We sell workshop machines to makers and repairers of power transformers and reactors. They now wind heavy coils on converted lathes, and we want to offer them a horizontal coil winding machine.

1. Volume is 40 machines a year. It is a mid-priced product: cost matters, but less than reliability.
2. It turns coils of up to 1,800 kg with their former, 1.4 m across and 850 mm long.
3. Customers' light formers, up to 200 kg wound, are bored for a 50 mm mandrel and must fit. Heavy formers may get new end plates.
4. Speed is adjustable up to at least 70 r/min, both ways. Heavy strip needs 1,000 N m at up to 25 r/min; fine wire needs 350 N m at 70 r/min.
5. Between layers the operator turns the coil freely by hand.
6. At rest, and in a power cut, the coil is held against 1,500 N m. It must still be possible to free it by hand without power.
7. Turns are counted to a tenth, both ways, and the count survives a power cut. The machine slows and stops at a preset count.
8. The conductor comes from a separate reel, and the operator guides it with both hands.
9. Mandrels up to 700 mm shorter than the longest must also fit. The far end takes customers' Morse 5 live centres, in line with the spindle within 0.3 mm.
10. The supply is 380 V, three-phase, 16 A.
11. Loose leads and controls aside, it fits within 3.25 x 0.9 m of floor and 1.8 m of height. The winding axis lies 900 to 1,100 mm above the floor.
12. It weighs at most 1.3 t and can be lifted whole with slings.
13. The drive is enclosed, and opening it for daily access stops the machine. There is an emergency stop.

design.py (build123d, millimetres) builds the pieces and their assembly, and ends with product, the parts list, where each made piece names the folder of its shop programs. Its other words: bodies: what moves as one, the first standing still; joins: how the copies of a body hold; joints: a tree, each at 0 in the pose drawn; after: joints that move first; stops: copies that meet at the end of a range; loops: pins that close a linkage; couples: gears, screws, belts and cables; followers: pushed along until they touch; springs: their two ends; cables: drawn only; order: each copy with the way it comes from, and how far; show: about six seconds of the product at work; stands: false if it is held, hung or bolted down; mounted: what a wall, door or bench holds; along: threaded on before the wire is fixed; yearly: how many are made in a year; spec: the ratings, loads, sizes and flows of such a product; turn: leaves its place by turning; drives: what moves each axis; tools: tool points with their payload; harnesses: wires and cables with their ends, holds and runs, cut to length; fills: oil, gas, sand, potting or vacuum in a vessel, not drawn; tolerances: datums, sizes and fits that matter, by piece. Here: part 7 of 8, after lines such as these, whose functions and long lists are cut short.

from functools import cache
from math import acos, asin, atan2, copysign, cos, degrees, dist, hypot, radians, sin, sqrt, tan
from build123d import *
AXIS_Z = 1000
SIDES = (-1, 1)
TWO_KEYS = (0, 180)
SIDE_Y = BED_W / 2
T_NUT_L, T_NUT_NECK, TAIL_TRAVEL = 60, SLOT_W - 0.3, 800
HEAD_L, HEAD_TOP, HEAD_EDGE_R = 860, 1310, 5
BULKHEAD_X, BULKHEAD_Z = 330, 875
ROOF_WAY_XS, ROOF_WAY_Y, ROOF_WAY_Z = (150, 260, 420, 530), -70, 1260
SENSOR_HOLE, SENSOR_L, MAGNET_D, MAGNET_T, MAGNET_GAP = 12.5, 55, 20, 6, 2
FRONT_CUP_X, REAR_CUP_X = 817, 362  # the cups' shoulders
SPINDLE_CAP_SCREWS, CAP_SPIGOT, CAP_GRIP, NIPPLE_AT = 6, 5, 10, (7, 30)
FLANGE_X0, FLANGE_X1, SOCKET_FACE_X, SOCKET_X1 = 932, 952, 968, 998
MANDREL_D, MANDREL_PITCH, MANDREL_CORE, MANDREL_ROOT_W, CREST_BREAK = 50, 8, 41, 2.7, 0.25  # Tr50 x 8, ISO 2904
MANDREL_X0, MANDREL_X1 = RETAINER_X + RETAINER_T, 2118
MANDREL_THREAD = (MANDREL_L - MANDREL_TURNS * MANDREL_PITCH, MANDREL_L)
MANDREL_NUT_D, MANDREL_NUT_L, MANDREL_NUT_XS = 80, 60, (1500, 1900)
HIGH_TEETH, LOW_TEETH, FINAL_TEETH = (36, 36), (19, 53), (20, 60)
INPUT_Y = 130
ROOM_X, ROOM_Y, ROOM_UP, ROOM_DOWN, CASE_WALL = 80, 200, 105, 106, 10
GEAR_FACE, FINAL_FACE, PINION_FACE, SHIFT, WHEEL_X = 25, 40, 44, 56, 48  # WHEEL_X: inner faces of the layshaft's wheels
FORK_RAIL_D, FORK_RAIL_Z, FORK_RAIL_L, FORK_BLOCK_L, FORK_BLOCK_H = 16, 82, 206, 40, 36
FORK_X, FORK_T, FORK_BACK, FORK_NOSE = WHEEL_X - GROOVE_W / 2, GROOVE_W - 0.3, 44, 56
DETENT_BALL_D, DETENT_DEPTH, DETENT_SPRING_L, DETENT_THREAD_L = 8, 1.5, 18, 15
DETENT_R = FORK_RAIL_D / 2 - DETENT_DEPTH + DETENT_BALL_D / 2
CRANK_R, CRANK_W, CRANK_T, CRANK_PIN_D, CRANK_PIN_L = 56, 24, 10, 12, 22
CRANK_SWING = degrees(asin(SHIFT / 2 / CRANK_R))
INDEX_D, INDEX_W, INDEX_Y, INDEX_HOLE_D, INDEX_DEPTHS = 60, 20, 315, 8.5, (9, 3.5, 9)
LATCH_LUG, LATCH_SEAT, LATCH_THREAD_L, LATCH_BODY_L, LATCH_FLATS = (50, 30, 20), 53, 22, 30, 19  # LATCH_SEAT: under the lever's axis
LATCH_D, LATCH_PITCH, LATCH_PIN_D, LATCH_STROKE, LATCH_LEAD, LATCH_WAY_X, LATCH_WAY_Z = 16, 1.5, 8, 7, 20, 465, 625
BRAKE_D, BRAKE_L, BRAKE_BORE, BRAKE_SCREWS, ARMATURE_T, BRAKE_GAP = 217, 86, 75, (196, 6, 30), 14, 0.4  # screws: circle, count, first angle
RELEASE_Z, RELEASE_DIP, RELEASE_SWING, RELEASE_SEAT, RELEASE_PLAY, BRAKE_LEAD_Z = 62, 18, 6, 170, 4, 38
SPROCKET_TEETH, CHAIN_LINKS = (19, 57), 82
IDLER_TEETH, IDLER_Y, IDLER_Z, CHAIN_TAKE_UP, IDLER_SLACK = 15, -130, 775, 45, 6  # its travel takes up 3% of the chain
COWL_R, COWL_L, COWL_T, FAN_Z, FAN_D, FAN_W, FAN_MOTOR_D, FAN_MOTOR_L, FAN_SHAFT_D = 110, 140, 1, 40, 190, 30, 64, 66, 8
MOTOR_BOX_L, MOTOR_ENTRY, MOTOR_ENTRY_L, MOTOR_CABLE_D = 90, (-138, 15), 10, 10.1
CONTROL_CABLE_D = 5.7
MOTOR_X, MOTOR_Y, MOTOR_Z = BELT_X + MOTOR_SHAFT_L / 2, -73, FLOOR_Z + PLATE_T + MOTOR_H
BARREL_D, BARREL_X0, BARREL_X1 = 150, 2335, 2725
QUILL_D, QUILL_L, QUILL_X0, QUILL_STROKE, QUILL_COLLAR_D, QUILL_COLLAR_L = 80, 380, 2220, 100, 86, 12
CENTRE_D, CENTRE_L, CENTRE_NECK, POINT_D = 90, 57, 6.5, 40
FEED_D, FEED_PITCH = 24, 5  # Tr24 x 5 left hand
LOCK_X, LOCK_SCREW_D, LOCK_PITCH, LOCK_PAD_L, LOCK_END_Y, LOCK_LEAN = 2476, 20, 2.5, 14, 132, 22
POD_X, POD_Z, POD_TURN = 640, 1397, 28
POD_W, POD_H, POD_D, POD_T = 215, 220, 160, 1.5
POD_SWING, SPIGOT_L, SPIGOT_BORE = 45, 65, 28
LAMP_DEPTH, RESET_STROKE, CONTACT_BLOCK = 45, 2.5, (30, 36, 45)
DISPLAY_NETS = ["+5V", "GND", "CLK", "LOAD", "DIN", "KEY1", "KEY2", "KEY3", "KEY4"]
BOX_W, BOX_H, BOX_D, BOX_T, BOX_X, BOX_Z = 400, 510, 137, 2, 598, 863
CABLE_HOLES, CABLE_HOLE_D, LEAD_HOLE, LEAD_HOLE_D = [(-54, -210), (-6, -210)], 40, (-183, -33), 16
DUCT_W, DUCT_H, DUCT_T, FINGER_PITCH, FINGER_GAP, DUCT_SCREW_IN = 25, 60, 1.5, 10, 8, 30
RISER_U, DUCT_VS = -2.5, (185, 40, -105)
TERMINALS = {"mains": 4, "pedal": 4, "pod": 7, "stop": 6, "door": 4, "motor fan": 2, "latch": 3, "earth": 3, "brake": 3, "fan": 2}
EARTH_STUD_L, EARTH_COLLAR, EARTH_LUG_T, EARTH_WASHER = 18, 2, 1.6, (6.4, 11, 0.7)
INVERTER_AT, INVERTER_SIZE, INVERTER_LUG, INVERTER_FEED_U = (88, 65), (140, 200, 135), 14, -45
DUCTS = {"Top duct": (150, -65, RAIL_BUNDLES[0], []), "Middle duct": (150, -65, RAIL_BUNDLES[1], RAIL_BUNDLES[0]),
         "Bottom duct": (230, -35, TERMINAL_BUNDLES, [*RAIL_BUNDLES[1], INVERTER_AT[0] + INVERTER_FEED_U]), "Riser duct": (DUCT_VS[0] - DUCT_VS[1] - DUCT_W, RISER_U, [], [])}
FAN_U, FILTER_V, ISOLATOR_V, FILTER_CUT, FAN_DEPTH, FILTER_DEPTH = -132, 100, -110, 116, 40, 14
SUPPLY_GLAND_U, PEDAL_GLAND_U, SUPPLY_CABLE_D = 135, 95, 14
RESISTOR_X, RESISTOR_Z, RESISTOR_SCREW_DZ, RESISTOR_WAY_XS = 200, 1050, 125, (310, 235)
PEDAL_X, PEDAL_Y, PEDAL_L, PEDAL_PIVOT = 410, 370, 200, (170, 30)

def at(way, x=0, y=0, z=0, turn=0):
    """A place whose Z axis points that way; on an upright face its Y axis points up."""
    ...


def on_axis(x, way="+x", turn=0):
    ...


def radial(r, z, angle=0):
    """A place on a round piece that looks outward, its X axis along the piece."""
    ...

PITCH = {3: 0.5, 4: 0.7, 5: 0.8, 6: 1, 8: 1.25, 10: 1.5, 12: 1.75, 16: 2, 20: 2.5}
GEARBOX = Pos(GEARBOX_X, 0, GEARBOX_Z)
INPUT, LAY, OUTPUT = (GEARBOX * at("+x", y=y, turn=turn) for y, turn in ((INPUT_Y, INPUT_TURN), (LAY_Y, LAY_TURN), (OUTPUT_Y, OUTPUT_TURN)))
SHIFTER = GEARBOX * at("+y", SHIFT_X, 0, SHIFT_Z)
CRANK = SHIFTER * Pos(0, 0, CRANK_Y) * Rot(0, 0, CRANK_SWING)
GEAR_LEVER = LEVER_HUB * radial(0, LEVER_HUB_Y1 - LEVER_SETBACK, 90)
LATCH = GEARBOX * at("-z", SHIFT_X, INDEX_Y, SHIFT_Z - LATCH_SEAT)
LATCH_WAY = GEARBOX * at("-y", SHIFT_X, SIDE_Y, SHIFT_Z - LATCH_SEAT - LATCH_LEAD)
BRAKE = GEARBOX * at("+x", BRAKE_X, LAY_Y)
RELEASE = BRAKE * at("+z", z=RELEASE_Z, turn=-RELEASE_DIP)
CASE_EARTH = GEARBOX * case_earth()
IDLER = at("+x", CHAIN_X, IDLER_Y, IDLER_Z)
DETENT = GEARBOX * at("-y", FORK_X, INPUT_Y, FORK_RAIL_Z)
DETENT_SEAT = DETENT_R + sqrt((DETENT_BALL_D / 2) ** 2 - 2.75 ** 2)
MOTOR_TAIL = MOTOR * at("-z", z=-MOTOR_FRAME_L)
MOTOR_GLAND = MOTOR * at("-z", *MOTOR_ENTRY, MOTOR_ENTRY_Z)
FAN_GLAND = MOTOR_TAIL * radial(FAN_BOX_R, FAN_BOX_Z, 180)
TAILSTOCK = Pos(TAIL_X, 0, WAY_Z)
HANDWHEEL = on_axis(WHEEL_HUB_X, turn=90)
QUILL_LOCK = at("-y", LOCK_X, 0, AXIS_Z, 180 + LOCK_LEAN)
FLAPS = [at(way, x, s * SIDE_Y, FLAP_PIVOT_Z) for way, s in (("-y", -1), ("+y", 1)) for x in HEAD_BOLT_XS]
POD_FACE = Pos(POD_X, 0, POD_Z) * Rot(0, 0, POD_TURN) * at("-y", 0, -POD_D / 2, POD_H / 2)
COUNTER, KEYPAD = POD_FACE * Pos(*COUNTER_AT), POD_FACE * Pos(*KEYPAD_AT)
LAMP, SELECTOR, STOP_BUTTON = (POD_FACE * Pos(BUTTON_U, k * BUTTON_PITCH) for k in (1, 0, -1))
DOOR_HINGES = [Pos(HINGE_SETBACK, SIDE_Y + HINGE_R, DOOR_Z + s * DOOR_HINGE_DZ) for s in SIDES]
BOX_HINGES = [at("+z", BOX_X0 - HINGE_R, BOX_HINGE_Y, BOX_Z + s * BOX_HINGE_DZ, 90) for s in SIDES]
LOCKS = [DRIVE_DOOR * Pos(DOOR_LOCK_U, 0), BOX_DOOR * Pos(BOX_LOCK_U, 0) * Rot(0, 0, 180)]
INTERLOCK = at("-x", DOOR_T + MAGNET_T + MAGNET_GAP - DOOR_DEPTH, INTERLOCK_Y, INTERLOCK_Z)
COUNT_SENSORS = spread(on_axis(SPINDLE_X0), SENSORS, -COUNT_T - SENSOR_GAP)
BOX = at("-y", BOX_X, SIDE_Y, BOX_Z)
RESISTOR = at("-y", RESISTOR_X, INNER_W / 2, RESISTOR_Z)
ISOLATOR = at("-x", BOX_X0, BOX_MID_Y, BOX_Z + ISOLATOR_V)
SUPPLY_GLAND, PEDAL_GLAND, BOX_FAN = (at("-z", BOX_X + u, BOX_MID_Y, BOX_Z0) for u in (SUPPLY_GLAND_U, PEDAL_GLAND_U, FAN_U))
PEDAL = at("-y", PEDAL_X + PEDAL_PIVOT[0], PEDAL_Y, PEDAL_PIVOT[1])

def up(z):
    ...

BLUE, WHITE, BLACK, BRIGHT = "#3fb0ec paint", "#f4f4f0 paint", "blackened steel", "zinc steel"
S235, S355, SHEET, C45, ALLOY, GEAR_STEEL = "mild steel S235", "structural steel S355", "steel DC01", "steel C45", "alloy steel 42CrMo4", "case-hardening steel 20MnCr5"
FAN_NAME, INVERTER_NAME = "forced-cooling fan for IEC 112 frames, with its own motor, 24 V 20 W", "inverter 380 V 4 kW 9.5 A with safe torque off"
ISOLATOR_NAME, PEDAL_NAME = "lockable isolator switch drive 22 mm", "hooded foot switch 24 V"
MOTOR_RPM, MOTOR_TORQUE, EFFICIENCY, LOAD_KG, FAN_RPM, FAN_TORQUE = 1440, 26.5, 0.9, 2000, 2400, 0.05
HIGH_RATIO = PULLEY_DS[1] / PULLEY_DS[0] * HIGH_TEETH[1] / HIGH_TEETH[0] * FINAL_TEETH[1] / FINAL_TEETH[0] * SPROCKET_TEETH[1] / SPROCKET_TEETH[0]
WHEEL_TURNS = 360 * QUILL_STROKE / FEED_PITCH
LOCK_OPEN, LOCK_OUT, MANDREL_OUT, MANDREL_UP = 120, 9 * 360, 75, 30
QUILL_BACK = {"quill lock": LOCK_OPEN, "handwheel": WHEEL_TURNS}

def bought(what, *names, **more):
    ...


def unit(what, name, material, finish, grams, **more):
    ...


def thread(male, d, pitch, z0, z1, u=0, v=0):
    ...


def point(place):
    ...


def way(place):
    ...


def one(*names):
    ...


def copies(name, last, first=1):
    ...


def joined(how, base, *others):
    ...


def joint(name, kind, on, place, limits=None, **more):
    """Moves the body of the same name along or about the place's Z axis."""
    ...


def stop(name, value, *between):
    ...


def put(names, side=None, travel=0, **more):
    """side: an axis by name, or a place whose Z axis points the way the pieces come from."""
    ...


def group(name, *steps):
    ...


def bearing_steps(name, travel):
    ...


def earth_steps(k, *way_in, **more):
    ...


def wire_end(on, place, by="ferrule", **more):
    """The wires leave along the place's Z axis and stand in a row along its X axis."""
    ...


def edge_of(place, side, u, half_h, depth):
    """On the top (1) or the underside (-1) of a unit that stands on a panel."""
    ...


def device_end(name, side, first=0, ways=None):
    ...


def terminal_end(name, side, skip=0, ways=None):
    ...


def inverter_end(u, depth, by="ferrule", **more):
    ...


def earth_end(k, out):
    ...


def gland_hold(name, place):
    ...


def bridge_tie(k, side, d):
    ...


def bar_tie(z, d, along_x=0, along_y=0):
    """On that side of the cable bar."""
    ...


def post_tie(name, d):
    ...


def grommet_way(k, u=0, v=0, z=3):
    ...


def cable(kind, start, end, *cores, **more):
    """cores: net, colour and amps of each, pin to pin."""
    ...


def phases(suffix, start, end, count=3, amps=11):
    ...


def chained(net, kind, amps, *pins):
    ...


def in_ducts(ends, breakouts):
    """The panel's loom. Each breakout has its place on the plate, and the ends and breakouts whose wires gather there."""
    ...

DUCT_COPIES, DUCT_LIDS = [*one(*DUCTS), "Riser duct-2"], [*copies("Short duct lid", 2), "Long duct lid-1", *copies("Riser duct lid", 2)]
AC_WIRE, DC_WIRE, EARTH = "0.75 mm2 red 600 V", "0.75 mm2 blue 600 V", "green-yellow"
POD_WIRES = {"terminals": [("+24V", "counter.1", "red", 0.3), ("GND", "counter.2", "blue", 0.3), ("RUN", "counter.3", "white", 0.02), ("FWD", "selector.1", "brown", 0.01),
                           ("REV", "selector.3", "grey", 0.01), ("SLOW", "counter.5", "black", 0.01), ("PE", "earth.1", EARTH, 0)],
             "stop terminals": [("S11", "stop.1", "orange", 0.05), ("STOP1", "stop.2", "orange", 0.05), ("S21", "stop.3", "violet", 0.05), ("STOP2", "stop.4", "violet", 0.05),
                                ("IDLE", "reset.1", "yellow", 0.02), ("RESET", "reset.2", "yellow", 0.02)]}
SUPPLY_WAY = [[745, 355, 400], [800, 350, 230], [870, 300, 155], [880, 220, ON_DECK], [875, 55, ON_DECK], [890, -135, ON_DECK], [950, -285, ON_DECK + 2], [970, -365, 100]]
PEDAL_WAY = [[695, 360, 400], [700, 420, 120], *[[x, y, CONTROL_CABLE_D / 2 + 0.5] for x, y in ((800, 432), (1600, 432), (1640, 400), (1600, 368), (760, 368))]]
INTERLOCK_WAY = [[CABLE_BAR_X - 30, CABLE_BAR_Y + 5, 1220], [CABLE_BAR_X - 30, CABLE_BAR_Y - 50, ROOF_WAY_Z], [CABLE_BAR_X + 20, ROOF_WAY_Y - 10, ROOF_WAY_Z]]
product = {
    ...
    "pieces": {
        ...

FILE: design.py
        **unit("circuit breaker, three poles, 400 V C16", "Main breaker", "PA6 V0", "white plastic", 350),
        **unit("circuit breaker, two poles, 400 V C2", "Control breaker", "PA6 V0", "white plastic", 230),
        **unit("contactor 400 V 12 A with two make contacts and a mirror contact, coil 24 V", "Contactor", "PA6 V0", "dark grey plastic", 480),
        **unit("power supply 380 V to 24 V 60 W", "Power supply", "PC V0", "grey plastic", 400),
        **unit("safety relay 24 V, two channels, monitored reset, three outputs", "Safety relay", "PA6 V0", "yellow plastic", 350),
        **unit("relay on socket, coil 24 V, two poles with blow-out magnets, 400 V 8 A", "Brake relay", "PA6 V0", "#3a6fb0 plastic", 110),
        **unit("brake rectifier 380 V to 170 V 1 A", "Brake rectifier", "PA6 V0", "black plastic", 80),
        **unit(f"rail terminals 2.5 mm2, {sum(TERMINALS.values())} ways, seven of them earth terminals that clamp the rail", "Terminal strip", "PA6 V0", "grey plastic", 340),
        **unit(INVERTER_NAME, "Inverter", "PC-ABS V0", "dark grey plastic", 1400),
        **unit(INVERTER_NAME, "Inverter heat sink", "aluminium 6063-T6", "aluminium", 930),
        **unit("braking resistor 150 ohm 400 W", "Braking resistor", "aluminium 6063-T6", "aluminium", 800),  # self-protecting: it opens if the chopper sticks
        **unit("filter fan 116, 24 V 8 W", "Filter fan", "ABS V0", "light grey plastic", 380),
        **unit("outlet filter 116", "Outlet filter", "ABS V0", "light grey plastic", 110),
        **unit("outlet filter 177", "Door filter", "ABS V0", "light grey plastic", 250),
        **unit("cable gland M25 x 1.5", "Supply gland", "PA6", "black plastic", 20, threads=[thread(True, 25, 1.5, 0, -9)]),
        **unit("gland nut M25 x 1.5", "Supply gland nut", "PA6", "black plastic", 3, threads=[thread(False, 25, 1.5, 0, 5)]),
        **unit("EMC cable gland M20 x 1.5", "Motor gland", "brass C360", "chrome", 45, threads=[thread(True, 20, 1.5, 0, -9)]),
        **bought("cable gland M16 x 1.5", "Pedal gland", "Cowl gland", material="PA6", finish="black plastic", grams=9, threads=[thread(True, 16, 1.5, 0, -9)]),
        **unit("gland nut M16 x 1.5", "Pedal gland nut", "PA6", "black plastic", 2, threads=[thread(False, 16, 1.5, 0, 5)]),
        **unit("grommet 40 x 10", "Grommet", "rubber EPDM", "black rubber", 9),
        **unit("grommet 40 x 20", "Bulkhead grommet", "rubber EPDM", "black rubber", 15),
        **unit("grommet 16 x 10", "Lead grommet", "rubber EPDM", "black rubber", 2),
        **unit("grommet 16 x 8", "Latch grommet", "rubber EPDM", "black rubber", 2),
        **{name: {"bought": f"slotted wiring duct {DUCT_W} x {DUCT_H} x {length}", "material": "PVC", "finish": "grey plastic"} for name, (length, *_) in DUCTS.items()},
        **unit("wiring duct lid 25 x 150", "Short duct lid", "PVC", "grey plastic", 10),
        **unit("wiring duct lid 25 x 230", "Long duct lid", "PVC", "grey plastic", 16),
        **unit("wiring duct lid 25 x 120", "Riser duct lid", "PVC", "grey plastic", 8),
        **unit("collared weld stud M6 x 18", "Earth stud", S235, "copper", 6, threads=[thread(True, 6, PITCH[6], EARTH_COLLAR, EARTH_STUD_L)]),
        **unit("toothed lock washer DIN 6798 A 6.4", "Earth washer", "spring steel", BRIGHT, 0.4),
        **bought("ISO4032 M6", "Earth nut"),
        **unit(PEDAL_NAME, "Foot switch", "aluminium A380", "yellow paint", 1100),
        **unit(PEDAL_NAME, "Pedal", "PA6-GF30", "black plastic", 120),
    },
    "bodies": {
        "frame": ["Deck-1"],
        "spindle": [*one("Spindle", "Front bearing cone", "Rear bearing cone", "Seal sleeve", "Spindle sprocket", "Sprocket set screw",
                         "Drive flange", "Flange retainer", "Retainer screw", "Socket plate", "Mandrel clamp screw", "Count disc"),
                    *[c for name in ("Spindle nut", "Spindle sprocket key", "Flange key", "Socket dowel") for c in copies(name, 2)],
                    *copies("Socket plate screw", 4), *copies("Count disc screw", 3)],
        "mandrel": ["Mandrel-1"],
        "head nut": ["Mandrel nut-1"],
        "tail nut": ["Mandrel nut-2"],
        "output shaft": [*one("Output shaft", "Output wheel", "Output wheel key", "Output spacer", "Drive sprocket", "Sprocket washer", "Sprocket bolt", "Sprocket lock washer"),
                         *copies("Drive sprocket key", 2), *copies("Output bearing inner", 2)],
        "idler": ["Idler sprocket-1"],
        "layshaft": [*one("Layshaft", "High wheel", "Low wheel", "Brake key", "Brake disc"), *copies("Layshaft key", 2), *copies("Layshaft spacer", 2),
                     *copies("Layshaft bearing inner", 2)],
        "input shaft": [*one("Input shaft", "Gearbox pulley", "Gearbox pulley key", "Input washer", "Input lock washer", "Input bolt"), *copies("Input bearing inner", 2)],
        "sliding gear": ["Sliding gear-1"],
        "motor": one("Motor shaft", "Motor pulley", "Motor key", "Pulley washer", "Pulley lock washer", "Pulley bolt"),
        "motor fan": ["Motor fan-1"],
        "fork": one("Shift fork", "Detent screw", "Detent spring"),
        "detent": ["Detent ball-1"],
        "gear lever": one("Shift shaft", "Shift crank", "Crank pin", "Shift seal", "Gear lever hub", "Lever hub pin", "Lever", "Ball knob"),
        "lever latch": ["Latch pin-1"],
        "brake release": ["Brake yoke-1", "Lever-3", "Ball knob-3"],
        # The lock pad floats in its bore, and one race of each thrust bearing turns with the feed screw
        "tailstock": [*one("Tailstock foot", "Column", "Barrel", "End cap", "Guide screw", "Guide screw nut", "Lock pad", "Quill wiper", "Feed bush"),
                      *copies("Grease nipple", 4, 3), *copies("Gusset", 2), *copies("Guide key", 2), *copies("Thrust bearing", 2),
                      *[c for name in ("Guide key screw", "T nut", "Foot washer", "Foot bolt", "End cap screw") for c in copies(name, 4)]],
        "quill": [*one("Quill", "Feed nut", "Live centre body"), *copies("Feed nut screw", 3)],
        "live centre": ["Live centre point-1"],
        "handwheel": one("Feed screw", "Handwheel", "Wheel handle", "Handwheel key", "Handwheel washer", "Handwheel nut"),
        "quill lock": ["Lock screw-1", "Lever-2", "Ball knob-2"],
        "pod": [*one("Pod shell", "Pod floor", "Pod spigot", "Pod back", "Counter board", "Counter bezel", "Counter window", "Display board", "Keypad", "Keypad keys", "Keypad display",
                     "Signal lamp", "Lamp nut", "Selector switch", "Stop switch"), *copies("Pod lug", 2), *copies("Keypad screw", 2), *copies("Contact block", 2),
                "Pod tie bar-1", "Earth stud-4", "Earth washer-4", "Earth nut-4",
                *[c for name in ("Pod screw", "Board standoff", "Board screw", "Bezel insert", "Display spacer", "Display screw", "Counter key") for c in copies(name, 4)]],
        "reset button": ["Lamp lens-1"],
        "selector": ["Selector knob-1"],
        "stop button": ["Stop mushroom-1"],
        "isolator": ["Isolator knob-1"],
        "pedal": ["Pedal-1"],
        "drive door": [*one("Drive door", "Lock housing", "Lock nut", "Interlock magnet", "Magnet screw"), *copies("Door hinge eye", 2)],
        "drive door lock": one("Lock insert", "Lock cam", "Cam screw"),
        "box door": ["Box door-1", "Box frame-2", "Door filter-1", "Lock housing-2", "Lock nut-2", "Earth stud-3", "Earth washer-3", "Earth nut-3", *copies("Box hinge eye", 2)],
        "box door lock": ["Lock insert-2", "Lock cam-2", "Cam screw-2"],
        **{f"flap {k}": [f"Flap-{k}"] for k in range(1, 5)},
    },
    "joins": [
        # Screws in the spindle, gearbox and drive that have no lock washer or lock nut, and the studs of levers and handle, are set in thread locker;
        *joined("weld", "Front channel-1", *copies("Anchor tab", 3), *copies("Bed rib", 5), *copies("Lifting tube", 3), *copies("Bed end", 2), "Deck edge-1"),
        *joined("weld", "Rear channel-1", *copies("Anchor tab", 6, 4), *copies("Bed rib", 5), *copies("Lifting tube", 3), *copies("Bed end", 2), "Deck edge-2"),
        *joined("weld", "Deck-1", *copies("Bed end", 2), *copies("Bed rib", 5), *copies("Deck edge", 2), *copies("Headstock pad", 2)),
        *[[f"{name}-{k}", f"Deck edge-{k}", "weld"] for name in ("Headstock pad", "Guide rail") for k in (1, 2)],
        *joined("weld", "Front wall-1", *one("Headstock floor", "Spindle wall", "Bulkhead", "Roof", "Lock jamb"), *copies("Gearbox bearer", 2), *copies("Bolt pocket", 2),
                *copies("Gearbox ledge", 2), "Idler bar-1"),
        *joined("weld", "Rear wall-1", *one("Headstock floor", "Spindle wall", "Bulkhead", "Roof", "Hinge jamb"), *copies("Gearbox bearer", 2), *copies("Bolt pocket", 4, 3),
                *copies("Door hinge pin", 2), *copies("Hatch strip", 2), *copies("Tie bridge", 7, 5), *copies("Gearbox ledge", 4, 3), *one("Earth stud", "Idler bar", "Latch lug")),
        *joined("weld", "Spindle wall-1", *one("Headstock floor", "Roof", "Front boss"), *copies("Boss rib", 4)),
        *joined("weld", "Bulkhead-1", "Roof-1", "Rear boss-1", "Oiler lug-1", *copies("Boss rib", 8, 5)),
        *joined("weld", "Front boss-1", *copies("Boss rib", 4)),
        *joined("weld", "Rear boss-1", *copies("Boss rib", 8, 5)),
        *joined("weld", "Roof-1", "Eye boss-1", "Sling lug-1", "Door head-1", "Cable bar-1", "Tie bar-1", *copies("Tie bridge", 4)),
        *joined("weld", "Headstock floor-1", "Jack block-1", "Cable bar-1"),
        *joined("weld", "Gearbox bearer-1", *copies("Gearbox ledge", 4)),
        *joined("weld", "Gearbox bearer-2", "Gearbox ledge-2", "Gearbox ledge-4"),
        *joined("weld", "Idler bar-1", "Jack block-2"),
        *joined("weld", "Drive door-1", *copies("Door hinge eye", 2)),
        *joined("weld", "Tailstock foot-1", "Column-1", *copies("Gusset", 2)),
        *joined("weld", "Column-1", "Barrel-1", *copies("Gusset", 2)),
        *joined("weld", "Shift crank-1", "Shift shaft-1"),
        *joined("weld", "Post flange-1", "Post-1"),
        *joined("weld", "Pod shell-1", "Pod floor-1", *copies("Pod lug", 2)),
        *joined("weld", "Pod floor-1", "Pod spigot-1", "Pod tie bar-1", "Earth stud-4"),
        *joined("weld", "Electrical box-1", "Box frame-1", "Earth stud-2", "Earth stud-5", *copies("Box hinge pin", 2)),
        *joined("weld", "Box door-1", "Box frame-2", "Earth stud-3", *copies("Box hinge eye", 2)),
        *joined("press", "Spindle-1", *one("Front bearing cone", "Rear bearing cone", "Drive flange")),
        *[[f"{end} bearing cup-1", f"{end} boss-1", "press"] for end in ("Front", "Rear")],
        *[[f"{end} seal-1", f"{end} cap-1", "press"] for end in ("Front", "Rear")],
        *[[f"{end} seal-1", f"{end} seal cap-1", "press"] for end in ("Input", "Output")],
        *joined("press", "Input shaft-1", *copies("Input bearing inner", 2)),
        *joined("press", "Layshaft-1", *copies("Layshaft bearing inner", 2), *one("High wheel", "Low wheel", "Brake disc")),
        *joined("press", "Brake housing-1", "Layshaft seal-1"),
        *joined("press", "Output shaft-1", *copies("Output bearing inner", 2), *one("Output wheel", "Drive sprocket")),
        # Dowels, crank stops and crank pin are m6 in reamed holes, a light press, and are set in retaining compound
        *[[f"Headstock dowel-{k}", f"Headstock pad-{k}", "press"] for k in (1, 2)],
        *joined("press", "Drive flange-1", *copies("Socket dowel", 2)),
        *joined("press", "Gear case-1", *copies("Case dowel", 2)),
        *joined("press", "Gear cover-1", *copies("Crank stop", 2), *copies("Rail plug", 2)),
        *joined("press", "Shift crank-1", "Crank pin-1"),
        *joined("press", "Lever hub pin-1", "Gear lever hub-1", "Shift shaft-1"),
        *joined("press", "Quill-1", "Live centre body-1"),  # a self-holding taper, which the feed screw pushes out again
        *joined("press", "Barrel-1", "Quill wiper-1"),
        *joined("press", "End cap-1", "Feed bush-1"),
        *joined("press", "Pod back-1", *copies("Board standoff", 4)),  # clinched
        *joined("press", "Counter bezel-1", *copies("Bezel insert", 4)),  # knurled, and set with heat
        *joined("crimp", "Pipe union-1", "Oil pipe-1"),  # the union's nut closes its olive on the pipe
        *joined("glue", "Counter bezel-1", "Counter window-1"),
        *joined("glue", "Spindle wall-1", "Warning plate-1"),
        *joined("glue", "Box frame-1", "Box gasket-1"),
        *joined("solder", "Display board-1", *copies("Counter key", 4)),
        *joined("snap", "DIN rail-1", *one("Main breaker", "Control breaker", "Contactor")),
        *joined("snap", "DIN rail-2", *one("Power supply", "Safety relay", "Brake relay", "Brake rectifier")),
        *joined("snap", "Terminal rail-1", "Terminal strip-1"),
        *[[lid, duct, "snap"] for lid, duct in zip(DUCT_LIDS, DUCT_COPIES)],
        *joined("snap", "Electrical box-1", "Filter fan-1", "Outlet filter-1"),
        *joined("snap", "Box door-1", "Door filter-1"),
    ],
    "joints": [
        joint("spindle", "hinge", "frame", on_axis(FRONT_CUP_X)),
        joint("output shaft", "hinge", "frame", OUTPUT),
        joint("idler", "hinge", "frame", IDLER),
        joint("layshaft", "hinge", "frame", LAY),
        joint("input shaft", "hinge", "frame", INPUT),
        joint("motor", "hinge", "frame", at("+x", MOTOR_X, MOTOR_Y, MOTOR_Z)),
        joint("motor fan", "hinge", "frame", MOTOR_TAIL * up(FAN_Z + FAN_W / 2)),
        joint("gear lever", "hinge", "frame", SHIFTER * up(ROOM_Y), [-2 * CRANK_SWING, 0], after={"lever latch": LATCH_STROKE}, holds_by=["Latch pin-1", "Gear lever hub-1"]),

        joint("fork", "slide", "frame", GEARBOX * at("-x", FORK_X, INPUT_Y, FORK_RAIL_Z), [0, SHIFT]),
        joint("sliding gear", "slide", "input shaft", GEARBOX * at("-x", FORK_X, INPUT_Y), [0, SHIFT]),
        joint("detent", "slide", "fork", DETENT * up(DETENT_R), [0, DETENT_DEPTH]),
        joint("mandrel", "turn-slide", "spindle", at("+x", MANDREL_X0, 0, AXIS_Z), {"slide": [0, MANDREL_OUT], "turn": [0, MANDREL_UP]}, about=[0, -1, 0], comes_out=True,
              after={**QUILL_BACK, "mandrel.slide": MANDREL_OUT}, holds_by=["Mandrel clamp screw-1", "Mandrel-1"]),
        # Once the tail nut is off, the head nut comes off after it
        joint("head nut", "screw", "mandrel", on_axis(MANDREL_NUT_XS[0]), pitch=MANDREL_PITCH,
              limits=[360 / MANDREL_PITCH * (x - MANDREL_NUT_XS[0]) for x in (MANDREL_X0 + MANDREL_THREAD[0], MANDREL_NUT_XS[1] - MANDREL_NUT_L)]),
        joint("tail nut", "screw", "mandrel", on_axis(MANDREL_NUT_XS[1]), pitch=MANDREL_PITCH, comes_out=True, after=QUILL_BACK,
              limits=[360 / MANDREL_PITCH * (x - MANDREL_NUT_XS[1]) for x in (MANDREL_NUT_XS[0] + MANDREL_NUT_L, MANDREL_X1 + 2)]),
        # All four foot bolts draw their T nuts against the rails, and are slackened before the tailstock slides
        joint("tailstock", "slide", "frame", TAILSTOCK * at("-x"), [0, TAIL_TRAVEL], holds_by=["T nut-1", "Guide rail-1"],
              after={**QUILL_BACK, "mandrel.slide": MANDREL_OUT, "mandrel.turn": MANDREL_UP}),
        # Without a mandrel the quill comes out 10 further, to the end of its groove; 4 beyond its stroke back, the centre is pushed out
        joint("handwheel", "hinge", "tailstock", HANDWHEEL, [0, WHEEL_TURNS], after={"quill lock": LOCK_OPEN}),
        joint("quill", "slide", "tailstock", on_axis(BARREL_X0), [0, QUILL_STROKE]),
        joint("live centre", "hinge", "quill", on_axis(QUILL_X0 - CENTRE_L / 2)),
        joint("quill lock", "screw", "tailstock", QUILL_LOCK * up(BARREL_D / 2), [0, LOCK_OUT], pitch=LOCK_PITCH, comes_out=True),
        joint("pod", "hinge", "frame", Pos(POD_X, 0, POD_Z), [-POD_SWING, POD_SWING], holds_by=["Pod lock screw-1", "Pod spigot-1"]),
        # Detents hold selector, isolator and door locks, a latch the stop button, and springs return pedal, reset button, the lever's latch and the brake's release,
        # each inside its bought unit
        joint("brake release", "hinge", "frame", RELEASE * at("-y"), [0, RELEASE_SWING], holds_by=["Brake yoke-1", "Brake body-1"]),
        joint("lever latch", "slide", "frame", LATCH, [0, LATCH_STROKE], holds_by=["Latch pin-1", "Latch body-1"]),
        joint("reset button", "slide", "pod", LAMP, [-RESET_STROKE, 0], holds_by=["Lamp lens-1", "Signal lamp-1"]),
        joint("selector", "hinge", "pod", SELECTOR, [-45, 45], holds_by=["Selector knob-1", "Selector switch-1"]),
        joint("stop button", "slide", "pod", STOP_BUTTON, [-5, 0], holds_by=["Stop mushroom-1", "Stop switch-1"]),
        joint("isolator", "hinge", "frame", ISOLATOR, [0, 90], holds_by=["Isolator knob-1", "Isolator-1"]),
        joint("pedal", "hinge", "frame", PEDAL, [0, 10], holds_by=["Pedal-1", "Foot switch-1"]),
        joint("drive door", "hinge", "frame", DOOR_HINGES[0] * at("-z"), [0, 206], after={"drive door lock": 90}, holds_by="hand"),
        joint("drive door lock", "hinge", "drive door", LOCKS[0], [0, 90], holds_by=["Lock insert-1", "Lock housing-1"]),
        joint("box door", "hinge", "frame", BOX_HINGES[0], [0, 183], after={"box door lock": 90}, holds_by="hand"),
        joint("box door lock", "hinge", "box door", LOCKS[1], [0, 90], holds_by=["Lock insert-2", "Lock housing-2"]),
        *[joint(f"flap {k}", "hinge", "frame", place, holds_by="hand") for k, place in enumerate(FLAPS, 1)],
    ],
    "stops": [
        stop("tailstock", 0, "T nut-3", "Slot stop-1"),
        stop("tailstock", TAIL_TRAVEL, "T nut-1", "Guide rail-1"),
        stop("gear lever", 0, "Shift crank-1", "Crank stop-1"),
        stop("gear lever", -2 * CRANK_SWING, "Shift crank-1", "Crank stop-2"),
        stop("handwheel", WHEEL_TURNS, "Feed screw-1", "Live centre body-1"),
        stop("quill lock", 0, "Lock screw-1", "Lock pad-1"),
        stop("drive door", 0, "Drive door-1", "Lock jamb-1"),
    ],
    "loops": [
        {"between": ["fork", "gear lever"], "type": "slot", "at": point(CRANK * Pos(0, CRANK_R, -8)), "axis": [0, 1, 0], "along": [0, 0, 1]},
        {"between": ["fork", "sliding gear"], "type": "slot", "at": point(INPUT * up(FORK_X)), "axis": [1, 0, 0], "along": [0, 0, 1]},
    ],
    # In the low range the sliding gear's pinion drives the low wheel instead, in neutral neither; all three belts pull
    "couples": [
        {"follows": "output shaft", "drive": "spindle", "ratio": SPROCKET_TEETH[1] / SPROCKET_TEETH[0], "between": ["Drive sprocket-1", "Spindle sprocket-1"], "belt": "Chain-1"},
        {"follows": "idler", "drive": "spindle", "ratio": -SPROCKET_TEETH[1] / IDLER_TEETH, "between": ["Idler sprocket-1", "Spindle sprocket-1"], "belt": "Chain-1", "crossed": True},
        {"follows": "layshaft", "drive": "output shaft", "ratio": -FINAL_TEETH[1] / FINAL_TEETH[0], "between": ["Layshaft-1", "Output wheel-1"]},
        {"follows": "input shaft", "drive": "layshaft", "ratio": -HIGH_TEETH[1] / HIGH_TEETH[0], "between": ["Sliding gear-1", "High wheel-1"]},
        {"follows": "motor", "drive": "input shaft", "between": ["Motor pulley-1", "Gearbox pulley-1"], "belt": "V belt-2"},
        {"follows": "quill", "drive": "handwheel", "ratio": FEED_PITCH / 360, "between": ["Feed nut-1", "Feed screw-1"], "left": True},
    ],
    "followers": [{"joint": "detent", "between": ["Detent ball-1", "Fork rail-1"], "toward": -1}],
    "springs": [{"copy": "Detent spring-1", "from": ["detent", point(DETENT * up(DETENT_SEAT))], "to": ["fork", point(DETENT * up(DETENT_SEAT + DETENT_SPRING_L))]}],
    # In the high range; the low range gives 2.79 times the torque. The brake holds 1800 N m at the spindle, wherever the gear lever stands;
    # its hand release frees the spindle without power, for as long as the lever is pushed
    "drives": [{"joint": "spindle", "by": ["Motor case-1", "Motor shaft-1"], "rated": round(MOTOR_TORQUE * HIGH_RATIO * EFFICIENCY),
                "peak": round(1.5 * MOTOR_TORQUE * HIGH_RATIO * EFFICIENCY), "speed": 6 * MOTOR_RPM / HIGH_RATIO, "brake": True},
               {"joint": "motor fan", "by": ["Fan motor-1", "Motor fan-1"], "rated": FAN_TORQUE, "peak": 2 * FAN_TORQUE, "speed": 6 * FAN_RPM}],
    # The coil's centre of gravity; its weight is borne at the former's ends
    "tools": [{"on": "Mandrel-1", "at": [(SOCKET_X1 + MANDREL_X1) / 2, 0, AXIS_Z], "payload_kg": LOAD_KG}],
    "fills": [{"in": "Gear case-1", "of": "mineral oil", "litres": 4.5}],  # to the middle of the glass: every gear and bearing dips
    "stands": False,
    "mounted": copies("Anchor tab", 6),
    # Supply: 380 V, three phases and earth, 16 A, by the supply cable to terminals, isolator, main breaker, contactor and inverter.
    # Motor: 380 V 8.8 A from the inverter. Braking resistor: from the inverter's chopper.
    # Brake: 170 V 0.5 A from the control breaker, both phases through make contacts of the contactor, and the rectifier; the relay that the inverter works opens both sides of the rectifier.
    # Control: 24 V 2.5 A from the power supply, for safety relay, brake relay, contactor coil, filter fan, the motor's fan (0.8 A) and counter.
    # Stop circuit: two channels, S11 to S12 and S21 to S22, each through a contact of the stop switch and one of the door interlock. When either opens, the safety relay
    # drops contactor and brake relay (READY), the inverter's torque (STO) and the run circuit.
    # Reset: the foot switch at rest, the lit button, and the contactor's mirror contact, to S34.
    # Run circuit: foot switch, safety relay, the gear lever's latch, the counter's preset contact, selector, and the inverter's input for forward or reverse.
    # In neutral the latch leads the foot switch to the brake relay instead (RELEASE): the former is turned by hand while the pedal is down.
    # Some turns before the preset the counter's second contact (SLOW) calls the inverter's creep speed; after the stop, lifting the pedal frees both directions again.
    # Count sensors and lamp: on the counter board.
    # Earth: each protective conductor has a clamp or stud of its own, and the inverter has two of them.
    # Two control wires that end in one clamp share a twin ferrule
    "harnesses": [
        {"name": "Supply", "after": "Supply gland nut-1",
         "ends": {"terminals": terminal_end("mains", -1), "mains": {"by": "open", "at": [973, -435, SUPPLY_CABLE_D / 2], "out": [-0.3, 0.75, 0.6]}},
         "holds": {"gland": gland_hold("Supply gland", SUPPLY_GLAND)},
         "runs": [["terminals", 106, "gland", 1310, *SUPPLY_WAY, "mains"]],
         "cables": [cable("4x2.5 cable", "terminals", "mains", ("L1", "brown", 11), ("L2", "black", 11), ("L3", "grey", 11), ("PE", EARTH, 0), d=SUPPLY_CABLE_D)]},
        {"name": "Panel", "after": "Supply gland nut-1",
         **in_ducts({"breaker in": device_end("Main breaker", 1), "control in": device_end("Control breaker", 1), "contactor in": device_end("Contactor", 1),
                     "breaker out": device_end("Main breaker", -1), "control out": device_end("Control breaker", -1), "contactor out": device_end("Contactor", -1),
                     "supply in": device_end("Power supply", 1, 0.5, 3), "safety out": device_end("Safety relay", 1, 1.5, 5), "relay contact": device_end("Brake relay", 1),
                     "supply out": device_end("Power supply", -1), "safety in": device_end("Safety relay", -1), "relay coil": device_end("Brake relay", -1, 1, 2),
                     "rectifier in": device_end("Brake rectifier", 1), "rectifier out": device_end("Brake rectifier", -1), **{name: terminal_end(name, 1) for name in TERMINALS},
                     "inverter in": inverter_end(INVERTER_FEED_U, 55, pitch=9), "inverter control": inverter_end(INVERTER_FEED_U, 85, pitch=5),
                     **{f"isolator {name}": wire_end("Isolator contacts-1", ISOLATOR * at("-z", 0, v, -BOX_T - 62), pitch=12) for name, v in (("in", -15), ("out", 15))}},
                    {"top 1": (-60, DUCT_VS[0], "breaker in", "control in"), "top 2": (-22, DUCT_VS[0], "top 1", "contactor in"),
                     "middle 1": (-100, DUCT_VS[1], "breaker out", "supply in"), "middle 2": (-62, DUCT_VS[1], "middle 1", "control out", "safety out"),
                     "middle 3": (-20, DUCT_VS[1], "middle 2", "contactor out", "relay contact", "rectifier in"),
                     "bottom 1": (-92, DUCT_VS[2], "supply out", "mains", "pedal"), "bottom 2": (-60, DUCT_VS[2], "bottom 1", "safety in", "pod"),
                     "bottom 3": (-20, DUCT_VS[2], "bottom 2", "relay coil", "rectifier out", "stop", "door"),
                     "bottom 4": (22, DUCT_VS[2], "inverter in", "inverter control", "isolator in", "isolator out", "brake", "fan"),
                     "riser head": (RISER_U, DUCT_VS[1] - 55, "top 2", "middle 3"),
                     "riser foot": (RISER_U, DUCT_VS[2] + 55, "riser head", "bottom 3", "bottom 4", "motor fan", "latch", "earth")}),
         "wires": [*phases("", "mains", "isolator in"), *phases("A", "isolator out", "breaker in"), *phases("B", "breaker out", "contactor in"),
                   *phases("B", "contactor in", "control in", 2, 1), *phases("C", "contactor out", "inverter in"),
                   *[["PE", a, b, f"{size} mm2 {EARTH}"] for a, b, size in (
                       ("mains.4", "inverter in.4", 2.5), ("earth.1", "inverter in.5", 2.5), ("earth.2", "supply in.3", 0.75))],
                   *chained("L1D", AC_WIRE, 0.8, "supply in.1", "control out.1", "contactor out.4"),
                   *chained("L2D", AC_WIRE, 0.8, "supply in.2", "control out.2", "contactor out.7"),
                   *[[net, a, b, AC_WIRE, 0.5] for net, a, b in (
                       ("L1E", "contactor in.4", "relay contact.1"), ("L1F", "relay contact.2", "rectifier in.1"), ("L2E", "contactor in.7", "rectifier in.2"),
                       ("DC+", "rectifier out.1", "relay contact.3"), ("BRAKE+", "relay contact.4", "brake.1"), ("BRAKE-", "rectifier out.2", "brake.2"))],
                   *chained("+24V", DC_WIRE, 0.5, "safety out.1", "supply out.1", "pod.1", "pedal.1"),
                   *chained("+24V", DC_WIRE, 1.3, "safety out.3", "safety in.7", "supply out.2", "motor fan.1", "fan.1"),
                   *chained("GND", DC_WIRE, 0.5, "contactor out.5", "safety out.2", "supply out.3", "pod.2", "inverter control.3"),
                   *chained("GND", DC_WIRE, 1.3, "relay coil.2", "supply out.4", "motor fan.2", "fan.2"),
                   *chained("READY", DC_WIRE, 0.3, "contactor in.5", "safety out.4", "inverter control.4"),
                   *[[net, a, b, DC_WIRE, 0.2] for net, a, b in (
                       ("PEDAL", "pedal.2", "safety in.5"), ("ARMED", "safety in.6", "latch.1"), ("RUN", "latch.2", "pod.3"), ("RELEASE", "latch.3", "relay coil.1"),
                       ("FWD", "pod.4", "inverter control.1"), ("REV", "pod.5", "inverter control.2"), ("SLOW", "pod.6", "inverter control.6"),
                       ("S11", "safety in.1", "stop.1"), ("STOP1", "stop.2", "door.1"), ("S12", "door.2", "safety in.2"),
                       ("S21", "safety in.3", "stop.3"), ("STOP2", "stop.4", "door.3"), ("S22", "door.4", "safety in.4"),
                       ("IDLE", "pedal.3", "stop.5"), ("RESET", "stop.6", "contactor in.6"), ("S34", "contactor out.6", "safety out.5"),
                       ("STO", "safety in.8", "inverter control.7"), ("RELEASE", "inverter control.5", "relay coil.1"))]]},
        {"name": "Motor", "after": "Supply gland nut-1",
         "ends": {"inverter": inverter_end(-5, 90, pitch=9), "motor": wire_end("Motor case-1", MOTOR_GLAND * up(-MOTOR_ENTRY_L), "lead")},
         "holds": {"bar": bar_tie(540, MOTOR_CABLE_D, -1), "bar foot": bar_tie(460, MOTOR_CABLE_D, -1), "gland": gland_hold("Motor gland", MOTOR_GLAND)},
         "runs": [["inverter", 400, grommet_way(1, -3), "bar", 81, "bar foot", 330, "gland", 20, "motor"]],
         "cables": [cable("4x2.5 screened cable", "inverter", "motor", ("U", "brown", 8.8), ("V", "black", 8.8), ("W", "grey", 8.8), ("PE", EARTH, 0), d=MOTOR_CABLE_D)]},
        {"name": "Brake", "after": "Supply gland nut-1",
         "ends": {"terminals": terminal_end("brake", -1), "brake": wire_end("Brake body-1", BRAKE * radial(BRAKE_D / 2, BRAKE_LEAD_Z), "lead")},
         "holds": {"bar": bar_tie(700, CONTROL_CABLE_D, 0, -1)},
         "runs": [["terminals", 220, grommet_way(1, 8, 4), "bar", 120, "brake"]],
         "cables": [cable("3x0.75 cable", "terminals", "brake", ("BRAKE+", "brown", 0.5), ("BRAKE-", "blue", 0.5), ("PE", EARTH, 0), d=CONTROL_CABLE_D)]},
        {"name": "Latch", "after": "Supply gland nut-1",
         "ends": {"terminals": terminal_end("latch", -1), "switch": wire_end("Latch body-1", LATCH_WAY * up(SIDE_Y + LATCH_FLATS / 2 - INDEX_Y), "lead")},
         "holds": {"wall": bridge_tie(7, -1, 4.3)},
         "runs": [["switch", 205, point(LATCH_WAY * up(15)), "wall", 180, grommet_way(1, -5, 10), "terminals"]],
         "cables": [cable("3x0.25 cable", "terminals", "switch", ("ARMED", "brown", 0.06), ("RUN", "white", 0.02), ("RELEASE", "black", 0.06))]},
        {"name": "Motor fan", "after": "Supply gland nut-1",
         "ends": {"terminals": terminal_end("motor fan", -1), "fan": wire_end("Fan cowl-1", FAN_GLAND * up(-MOTOR_ENTRY_L), "lead")},
         "holds": {"bar": bar_tie(540, CONTROL_CABLE_D, 1), "bar foot": bar_tie(420, CONTROL_CABLE_D, 1), "gland": gland_hold("Cowl gland", FAN_GLAND)},
         "runs": [["terminals", 220, grommet_way(2, -7, -8), "bar", 121, "bar foot", 250, "gland", 20, "fan"]],
         "cables": [cable("2x0.75 cable", "terminals", "fan", ("+24V", "brown", 0.8), ("GND", "blue", 0.8), d=CONTROL_CABLE_D)]},
        {"name": "Resistor", "after": "Resistor screw-1",
         "ends": {"inverter": inverter_end(35, 55, pitch=9), "resistor": wire_end("Braking resistor-1", edge_of(RESISTOR, -1, 0, RESISTOR_SCREW_DZ - 12, 18), "lead")},
         "holds": {"wall 1": bridge_tie(5, -1, 7), "wall 2": bridge_tie(6, -1, 7)},
         "runs": [{"via": ["inverter", 250, *[point(BOX * Pos(*LEAD_HOLE, z)) for z in (-25, 15)], "wall 1", 76, "wall 2", 120, "resistor"], "cover": "white sleeve"}],
         "wires": [[net, f"inverter.{k}", f"resistor.{k}", "1.5 mm2 white silicone", 1.6] for k, net in enumerate(("P", "PB"), 1)]},
        {"name": "Fan", "after": "Supply gland nut-1",
         "ends": {"terminals": terminal_end("fan", -1), "fan": wire_end("Filter fan-1", BOX_FAN * at("+x", FILTER_CUT / 2, -45, -25), "lead")},
         "runs": [{"via": ["terminals", 150, "fan"], "cover": "sleeve"}],
         "wires": [["+24V", "terminals.1", "fan.1", "AWG22 red", 0.35], ["GND", "terminals.2", "fan.2", "AWG22 black", 0.35]]},
        {"name": "Frame earth", "after": "Supply gland nut-1",
         "ends": {"terminal": terminal_end("earth", -1, 1, 1), "headstock": earth_end(1, [0, 0, 1])},
         "runs": [["terminal", 230, grommet_way(1, -4, -10, -5), grommet_way(1, -4, -10, 25), "headstock"]],
         "wires": [["PE", "terminal.1", "headstock.1", f"2.5 mm2 {EARTH}"]]},
        {"name": "Gearbox earth", "after": "Supply gland nut-1",
         "ends": {"terminal": terminal_end("earth", -1, 2, 1),
                  "case": {"on": "Gear case-1", "by": "ring M6", "at": point(CASE_EARTH), "out": [0, 1, 0], "row": way(CASE_EARTH)}},
         "runs": [["terminal", 280, grommet_way(1, 5, -10, -5), grommet_way(1, 5, -10, 25), "case"]],
         "wires": [["PE", "terminal.1", "case.1", f"2.5 mm2 {EARTH}"]]},
        {"name": "Box earth", "after": "Supply gland nut-1",
         "ends": {"terminal": terminal_end("earth", -1, 0, 1), "box": earth_end(5, [0, 0, 1])},
         "runs": [["terminal", 210, "box"]],
         "wires": [["PE", "terminal.1", "box.1", f"2.5 mm2 {EARTH} flex"]]},
        {"name": "Door earth", "after": "@box door",
         "ends": {"box": earth_end(2, [0, 0, 1]), "door": earth_end(3, [0, 0, -1])},
         "runs": [["box", 240, "door"]],
         "wires": [["PE", "box.1", "door.1", f"2.5 mm2 {EARTH} flex"]]},
        {"name": "Foot switch", "after": "Foot switch-1",
         "ends": {"terminals": terminal_end("pedal", -1), "switch": wire_end("Foot switch-1", at("+x", PEDAL_X + PEDAL_L, PEDAL_Y, 30), "lead")},
         "holds": {"gland": gland_hold("Pedal gland", PEDAL_GLAND)},
         "runs": [["terminals", 105, "gland"], {"via": ["gland", 2515, *PEDAL_WAY, "switch"], "dressed": True}],  # it lies loose on the floor
         "cables": [cable("4x0.5 cable", "terminals", "switch", ("+24V", "brown", 0.06), ("PEDAL", "black", 0.06), ("IDLE", "grey", 0.02), ("PE", EARTH, 0), d=CONTROL_CABLE_D)]},
        {"name": "Interlock", "after": "Interlock nut-2",
         "ends": {"terminals": terminal_end("door", -1), "switch": wire_end("Door interlock-1", INTERLOCK * at("-z", z=-SENSOR_L), "lead")},
         "holds": {"low": bar_tie(740, 4.8, 0, 1), "high": bar_tie(1150, 4.8, 0, 1), **{f"roof {k}": bridge_tie(k, -1, 4.8) for k in (1, 2, 3, 4)}},
         "runs": [["terminals", 225, grommet_way(2, -8, 6), "low", 415, "high", 480, *INTERLOCK_WAY, "roof 4", 112, "roof 3", 176,
                   [BULKHEAD_X, ROOF_WAY_Y - 5, ROOF_WAY_Z + 8], "roof 2", 112, "roof 1", 330, "switch"]],
         "cables": [cable("4x0.25 cable", "terminals", "switch", ("STOP1", "black", 0.05), ("S12", "blue", 0.05), ("STOP2", "white", 0.05), ("S22", "brown", 0.05))]},
        {"name": "Pod", "after": "Interlock nut-2",
         "ends": {"terminals": terminal_end("pod", -1), "stop terminals": terminal_end("stop", -1),
                  "inverter": inverter_end(INVERTER_FEED_U, 112, "RJ45"), "keypad": wire_end("Keypad-1", KEYPAD * at("-z"), "RJ45"),
                  **{f"sensor {k}": wire_end(f"Count sensor-{k}", place * at("-z", z=-SENSOR_L), "lead") for k, place in enumerate(COUNT_SENSORS, 1)},
                  **{name: {"board": "Counter board-1", "ref": ref, "fitted_in_place": True, "keyed": "coding pins"} for name,
                     ref in (("counter", "J1"), ("input 1", "J2"), ("input 2", "J3"))},
                  "selector": wire_end("Contact block-1", SELECTOR * at("-z", z=-POD_T - CONTACT_BLOCK[2]), pitch=8),
                  "stop": wire_end("Contact block-2", STOP_BUTTON * at("-z", z=-POD_T - CONTACT_BLOCK[2]), pitch=7),
                  "reset": wire_end("Signal lamp-1", LAMP * at("-z", 0, -4, -LAMP_DEPTH), pitch=8),
                  "earth": earth_end(4, way(POD_FACE))},
         "holds": {"box": {"at": point(BOX * Pos(*CABLE_HOLES[1], -35)), "along": [0, 1, 0]}, "low": bar_tie(760, 12, 1), "middle": bar_tie(880, 12, 1),
                   "high": bar_tie(1000, 12, 1),
                   **{f"roof {k}": bridge_tie(k, 1, 7.5) for k in (1, 2, 3, 4)}, "post": post_tie("Tie bar", 14), "pod": post_tie("Pod tie bar", 14),
                   "fan-out": {"at": point(POD_FACE * Pos(10, 20, -80)), "along": [0, 0, 1]}},
         "runs": [{"via": ["terminals", 110, "box", 190, grommet_way(2, 3, -3), "low", 122, "middle", 122, "high", 355, "post", 200, [POD_X, 0, HEAD_TOP + 30], [POD_X, 0, POD_Z],
                           "pod", 95, "fan-out"], "cover": "braid"},
                  ["stop terminals", 80, "box"], ["inverter", 230, "box"], ["pod", 85, "keypad"], ["pod", 140, "input 1"], ["pod", 150, "input 2"],
                  ["fan-out", 130, "counter"], ["fan-out", 90, "selector"], ["fan-out", 115, "stop"], ["fan-out", 90, "reset"], ["fan-out", 160, "earth"],
                  ["sensor 1", 285, "roof 1", 112, "roof 2", 176, [BULKHEAD_X, ROOF_WAY_Y + 5, ROOF_WAY_Z + 8], "roof 3", 112, "roof 4", 150, "post"], ["sensor 2", 310, "roof 1"]],
         "cables": [{"kind": "Cat6 cable", "d": 5, "from": "inverter", "to": "keypad", "amps": 0.1},
                    *[cable("3x0.25 cable", f"input {k}", f"sensor {k}", ("VIN", "brown", 0.02), (track, "black", 0.01), ("GND", "blue", 0.02)) for k,
                      track in ((1, "A"), (2, "B"))]],
         "wires": [*[[net, f"{end}.{k}", pin, f"0.5 mm2 {colour} flex", amps] for end, wires in POD_WIRES.items() for k, (net, pin, colour, amps) in enumerate(wires, 1)],
                   ["GO", "counter.4", "selector.2", "0.5 mm2 yellow", 0.02]]},
        {"name": "Lamp", "after": "Interlock nut-2",
         "ends": {"counter": {"board": "Counter board-1", "ref": "J4"}, "lamp": wire_end("Signal lamp-1", LAMP * at("-z", 0, 4, -LAMP_DEPTH), pitch=8)},
         "runs": [{"via": ["counter", 180, "lamp"], "cover": "twisted"}],
         "wires": [["VIN", "counter.1", "lamp.1", "0.5 mm2 red", 0.05], ["LAMP", "counter.2", "lamp.2", "0.5 mm2 black", 0.05]]},
        {"name": "Display", "after": "Interlock nut-2",
         "ends": {"counter": {"board": "Counter board-1", "ref": "J5"}, "display": {"board": "Display board-1", "ref": "J1"}},
         "runs": [{"via": ["counter", 230, "display"], "cover": "ties"}],
         "wires": [[net, f"counter.{k}", f"display.{k}", f"AWG26 {'red' if k == 1 else 'grey'}", 0.2] for k, net in enumerate(DISPLAY_NETS, 1)]},
    ],
    "order": [
        put("Front channel-1"), put([*copies("Bed rib", 5), *copies("Lifting tube", 3)], "+y", 60), put("Rear channel-1", "+y", 60),
        put("Bed end-1", "-x", 20), put("Bed end-2", "+x", 20), put(copies("Anchor tab", 3), "-y", 80), put(copies("Anchor tab", 6, 4), "+y", 80),
        put(copies("Deck edge", 2), "+z", 20), put("Deck-1", "+z", 20), put([*copies("Headstock pad", 2), *copies("Guide rail", 2)], "+z", 30),
        group("spindle wall", put("Spindle wall-1"), put("Front boss-1", "+x", 70), put(copies("Boss rib", 4), "-x", 50)),
        group("bulkhead", put("Bulkhead-1"), put("Rear boss-1", "+x", 40), put(copies("Boss rib", 8, 5), "+x", 50), put("Oiler lug-1", "-x", 20)),
        group("roof", put("Roof-1"), put(["Eye boss-1", "Sling lug-1", "Door head-1", "Tie bar-1", *copies("Tie bridge", 4)], "-z", 30)),
        group("rear wall", put("Rear wall-1"), put([*copies("Hatch strip", 2), *copies("Tie bridge", 7, 5), *copies("Gearbox ledge", 4, 3), "Earth stud-1"], "-y", 20),
              put("Latch lug-1", "+y", 20)),
        group("idler bar", put("Idler bar-1"), put("Jack block-2", "+x", 20)),
        group("headstock", put("Headstock floor-1"), put([*one("Jack block", "Cable bar"), *copies("Bolt pocket", 4)], "+z", 30), put("@spindle wall", "+x", 50),
              put("@rear wall", "+y", 30), put("@bulkhead", "-y", 600), put([*copies("Gearbox bearer", 2), "Hinge jamb-1"], "-y", 600), put("@idler bar", "-y", 600),
              put(copies("Gearbox ledge", 2), "-y", 100), put("Front wall-1", "-y", 20), put(["Lock jamb-1", *copies("Door hinge pin", 2)], "-x", 40), put("@roof", "+z", 50)),
        put(copies("Headstock dowel", 2), "+z", 20), put("@headstock", "+z", 30), put("Eye bolt-1", "+z", 40), *earth_steps(1, path=[[0, -60, 0], [-560, 0, 0]]),
        *[put(copies(f"Headstock {kind}", k + 1, k), path=[[0, 0, 48], [0, s * 80, 0]]) for kind in ("washer", "bolt") for k, s in zip((1, 3), SIDES)],

        put("Front bearing cup-1", "+x", 60), put("Rear bearing cup-1", "-x", 400),
        put("Spindle sprocket-1", path=[[-45, 0, 0], [0, 0, -308], [-560, 0, 0]]),
        group("spindle", put("Spindle-1"), put("Front bearing cone-1", "-x", 600),
              *[put([f"Spindle sprocket key-{k}", f"Flange key-{k}"], side, 30) for k, side in ((1, "+y"), (2, "-y"))]),
        put("@spindle", "+x", 620), put("Sprocket set screw-1", path=[[0, 40, 0], [60, 0, 0], [0, 0, -300], [-660, 0, 0]]),
        put("Rear bearing cone-1", "-x", 400), put("Seal sleeve-1", "-x", 400),
        put("Front cap-1", "+x", 100), put("Front seal-1", "+x", 100), put(copies("Spindle cap screw", 6), "+x", 100),
        put("Rear cap-1", "-x", 400), put("Rear seal-1", "-x", 400), put(copies("Spindle cap screw", 12, 7), "-x", 400),
        put("Spindle nut-1", "-x", 400), put("Spindle nut-2", "-x", 400),  # they are larger than the rear seal's lip, and their slots would cut it
        put("Grease nipple-1", at("+x") * radial(0, *NIPPLE_AT), 20), put("Grease nipple-2", at("-x") * radial(0, *NIPPLE_AT), 20),
        put("Drive flange-1", "+x", 80), put("Flange retainer-1", "+x", 30), put("Retainer screw-1", "+x", 60),
        put(copies("Socket dowel", 2), "+x", 20), put("Socket plate-1", "+x", 20), put(copies("Socket plate screw", 4), "+x", 70),
        put("Count disc-1", "-x", 300), put(copies("Count disc screw", 3), "-x", 300),
        group("pickup", put("Sensor plate-1"), put(copies("Count sensor", 2), "-x", 30), put(copies("Sensor nut", 2), "-x", 40), put(copies("Sensor nut", 4, 3), "+x", 30)),
        put(copies("Sensor post", 2), "-x", 400), put("@pickup", "-x", 300), put(copies("Sensor post screw", 2), "-x", 400),

        group("input shaft", put("Input shaft-1"), put("Sliding gear-1", "+x", 130), *bearing_steps("Input", 110)),
        group("layshaft", put("Layshaft-1"), put(copies("Layshaft key", 2), LAY * radial(0, 0), 30), put("Low wheel-1", "-x", 80), put("High wheel-1", "+x", 280),
              put("Layshaft spacer-1", "-x", 40), put("Layshaft spacer-2", "+x", 230), *bearing_steps("Layshaft", 230)),
        group("brake housing", put("Brake housing-1"), put("Layshaft seal-1", "-x", 30)),
        group("output shaft", put("Output shaft-1"), put("Output wheel key-1", OUTPUT * radial(0, 0), 20), put("Output wheel-1", "-x", 130),
              put("Output spacer-1", "-x", 90), *bearing_steps("Output", 120)),
        group("crank", put("Shift crank-1"), put("Shift shaft-1", "+y", 20), put("Crank pin-1", "-y", 20), put("Shift seal-1", "+y", 40)),
        group("gear cover", put("Gear cover-1"), put(copies("Crank stop", 2), "+y", 30), put("@crank", path=[[0, -60, 0], [0, 0, -120]]), put("Shift fork-1", "-z", 110),
              put("Fork rail-1", "+x", 230), put("Rail set screw-1", "+z", 40), put("Rail plug-1", "-x", 20), put("Rail plug-2", "+x", 20),
              put("Detent ball-1", "-y", 50), put("Detent spring-1", "-y", 50), put("Detent screw-1", "-y", 50)),
        group("gear train", put("@output shaft"), put("@layshaft", "+y", 180), put("@input shaft", "+y", 120)),
        group("gearbox", put("Gear case-1"), put(copies("Case dowel", 2), "+z", 20), put("@gear train", "+z", 110),
              put("@gear cover", "+z", 120), put(copies("Case screw", 8), "+z", 140),
              *[put([f"{shaft} gasket-{k}" for shaft in ("Input", "Layshaft", "Output")], side, 100) for k, side in ((1, "-x"), (2, "+x"))],
              put(one("Input seal cap", "Layshaft cap", "Output cap"), "-x", 100), put(one("Input cap", "Output seal cap"), "+x", 100),
              put(["Input seal-1", "Sight glass-1", *copies("Gear cap bolt", 12)], "-x", 100),
              put(["Output seal-1", *copies("Gear cap bolt", 16, 13), *copies("Gear cap bolt", 24, 21)], "+x", 100), put(one("Breather", "Gearbox eye bolt"), "+z", 20),
              *[put(f"Drive sprocket key-{k}", OUTPUT * radial(0, 0, a), 20) for k, a in enumerate(TWO_KEYS, 1)], put("Drive sprocket-1", "+x", 70),
              put("Sprocket washer-1", "+x", 20), put("Sprocket lock washer-1", "+x", 20), put("Sprocket bolt-1", "+x", 40), put("Gearbox pulley key-1", INPUT * radial(0, 0), 20),
              put("@brake housing", "+x", 210), *[put(copies("Gear cap bolt", k + 1, k), path=[[30, 0, 0], [0, 0, s * 130]]) for k, s in ((17, 1), (19, -1))],
              put("Brake key-1", LAY * radial(0, 0), 120), put(one("Brake disc", "Brake body", "Brake yoke"), "+x", 60), put(copies("Brake screw", 6), "+x", 110),
              put("Earth washer-6", "+x", 30), put("Earth screw-1", "+x", 30)),
        put(one("Idler sleeve", "Idler sprocket"), "-x", 520), put("Idler bolt-1", "-x", 560),
        *[put(f"Idler {kind}-1", path=[[35, 0, 0], [0, 0, -90], [-600, 0, 0]]) for kind in ("washer", "nut")],
        group("chain jack", put("Chain jack screw-1"), put("Chain jack nut-1", "+y", 50)), put("@chain jack", path=[[0, -32, 0], [0, 0, -90], [0, 80, 0], [-560, 0, 0]]),
        # The hoist sets the gearbox on the ledges, and the motor with its plate on the floor, inside the door; both slide from there
        put("@gearbox", path=[[0, -10, 0], [-660, 0, 0]]), put(copies("Gearbox washer", 4), "-z", 60), put(copies("Gearbox bolt", 4), "-z", 90),
        put("Drain pipe-1", "-x", 250), put("Drain plug-1", "-x", 80),
        put("Gear lever hub-1", "+y", 70), put("Lever hub pin-1", "-x", 60), put("Lever-1", GEAR_LEVER, 30), put("Ball knob-1", GEAR_LEVER, 30),
        put("Latch grommet-1", "+y", 30), put(one("Latch body", "Latch pin"), "-z", 40),
        put("Chain-1", in_place="opened"), put("Drip tray-1", path=[[200, 0, 0], [0, 500, 0]]), put(copies("Drip tray screw", 2), path=[[70, 0, 0], [0, 0, 30], [200, 0, 0]]),
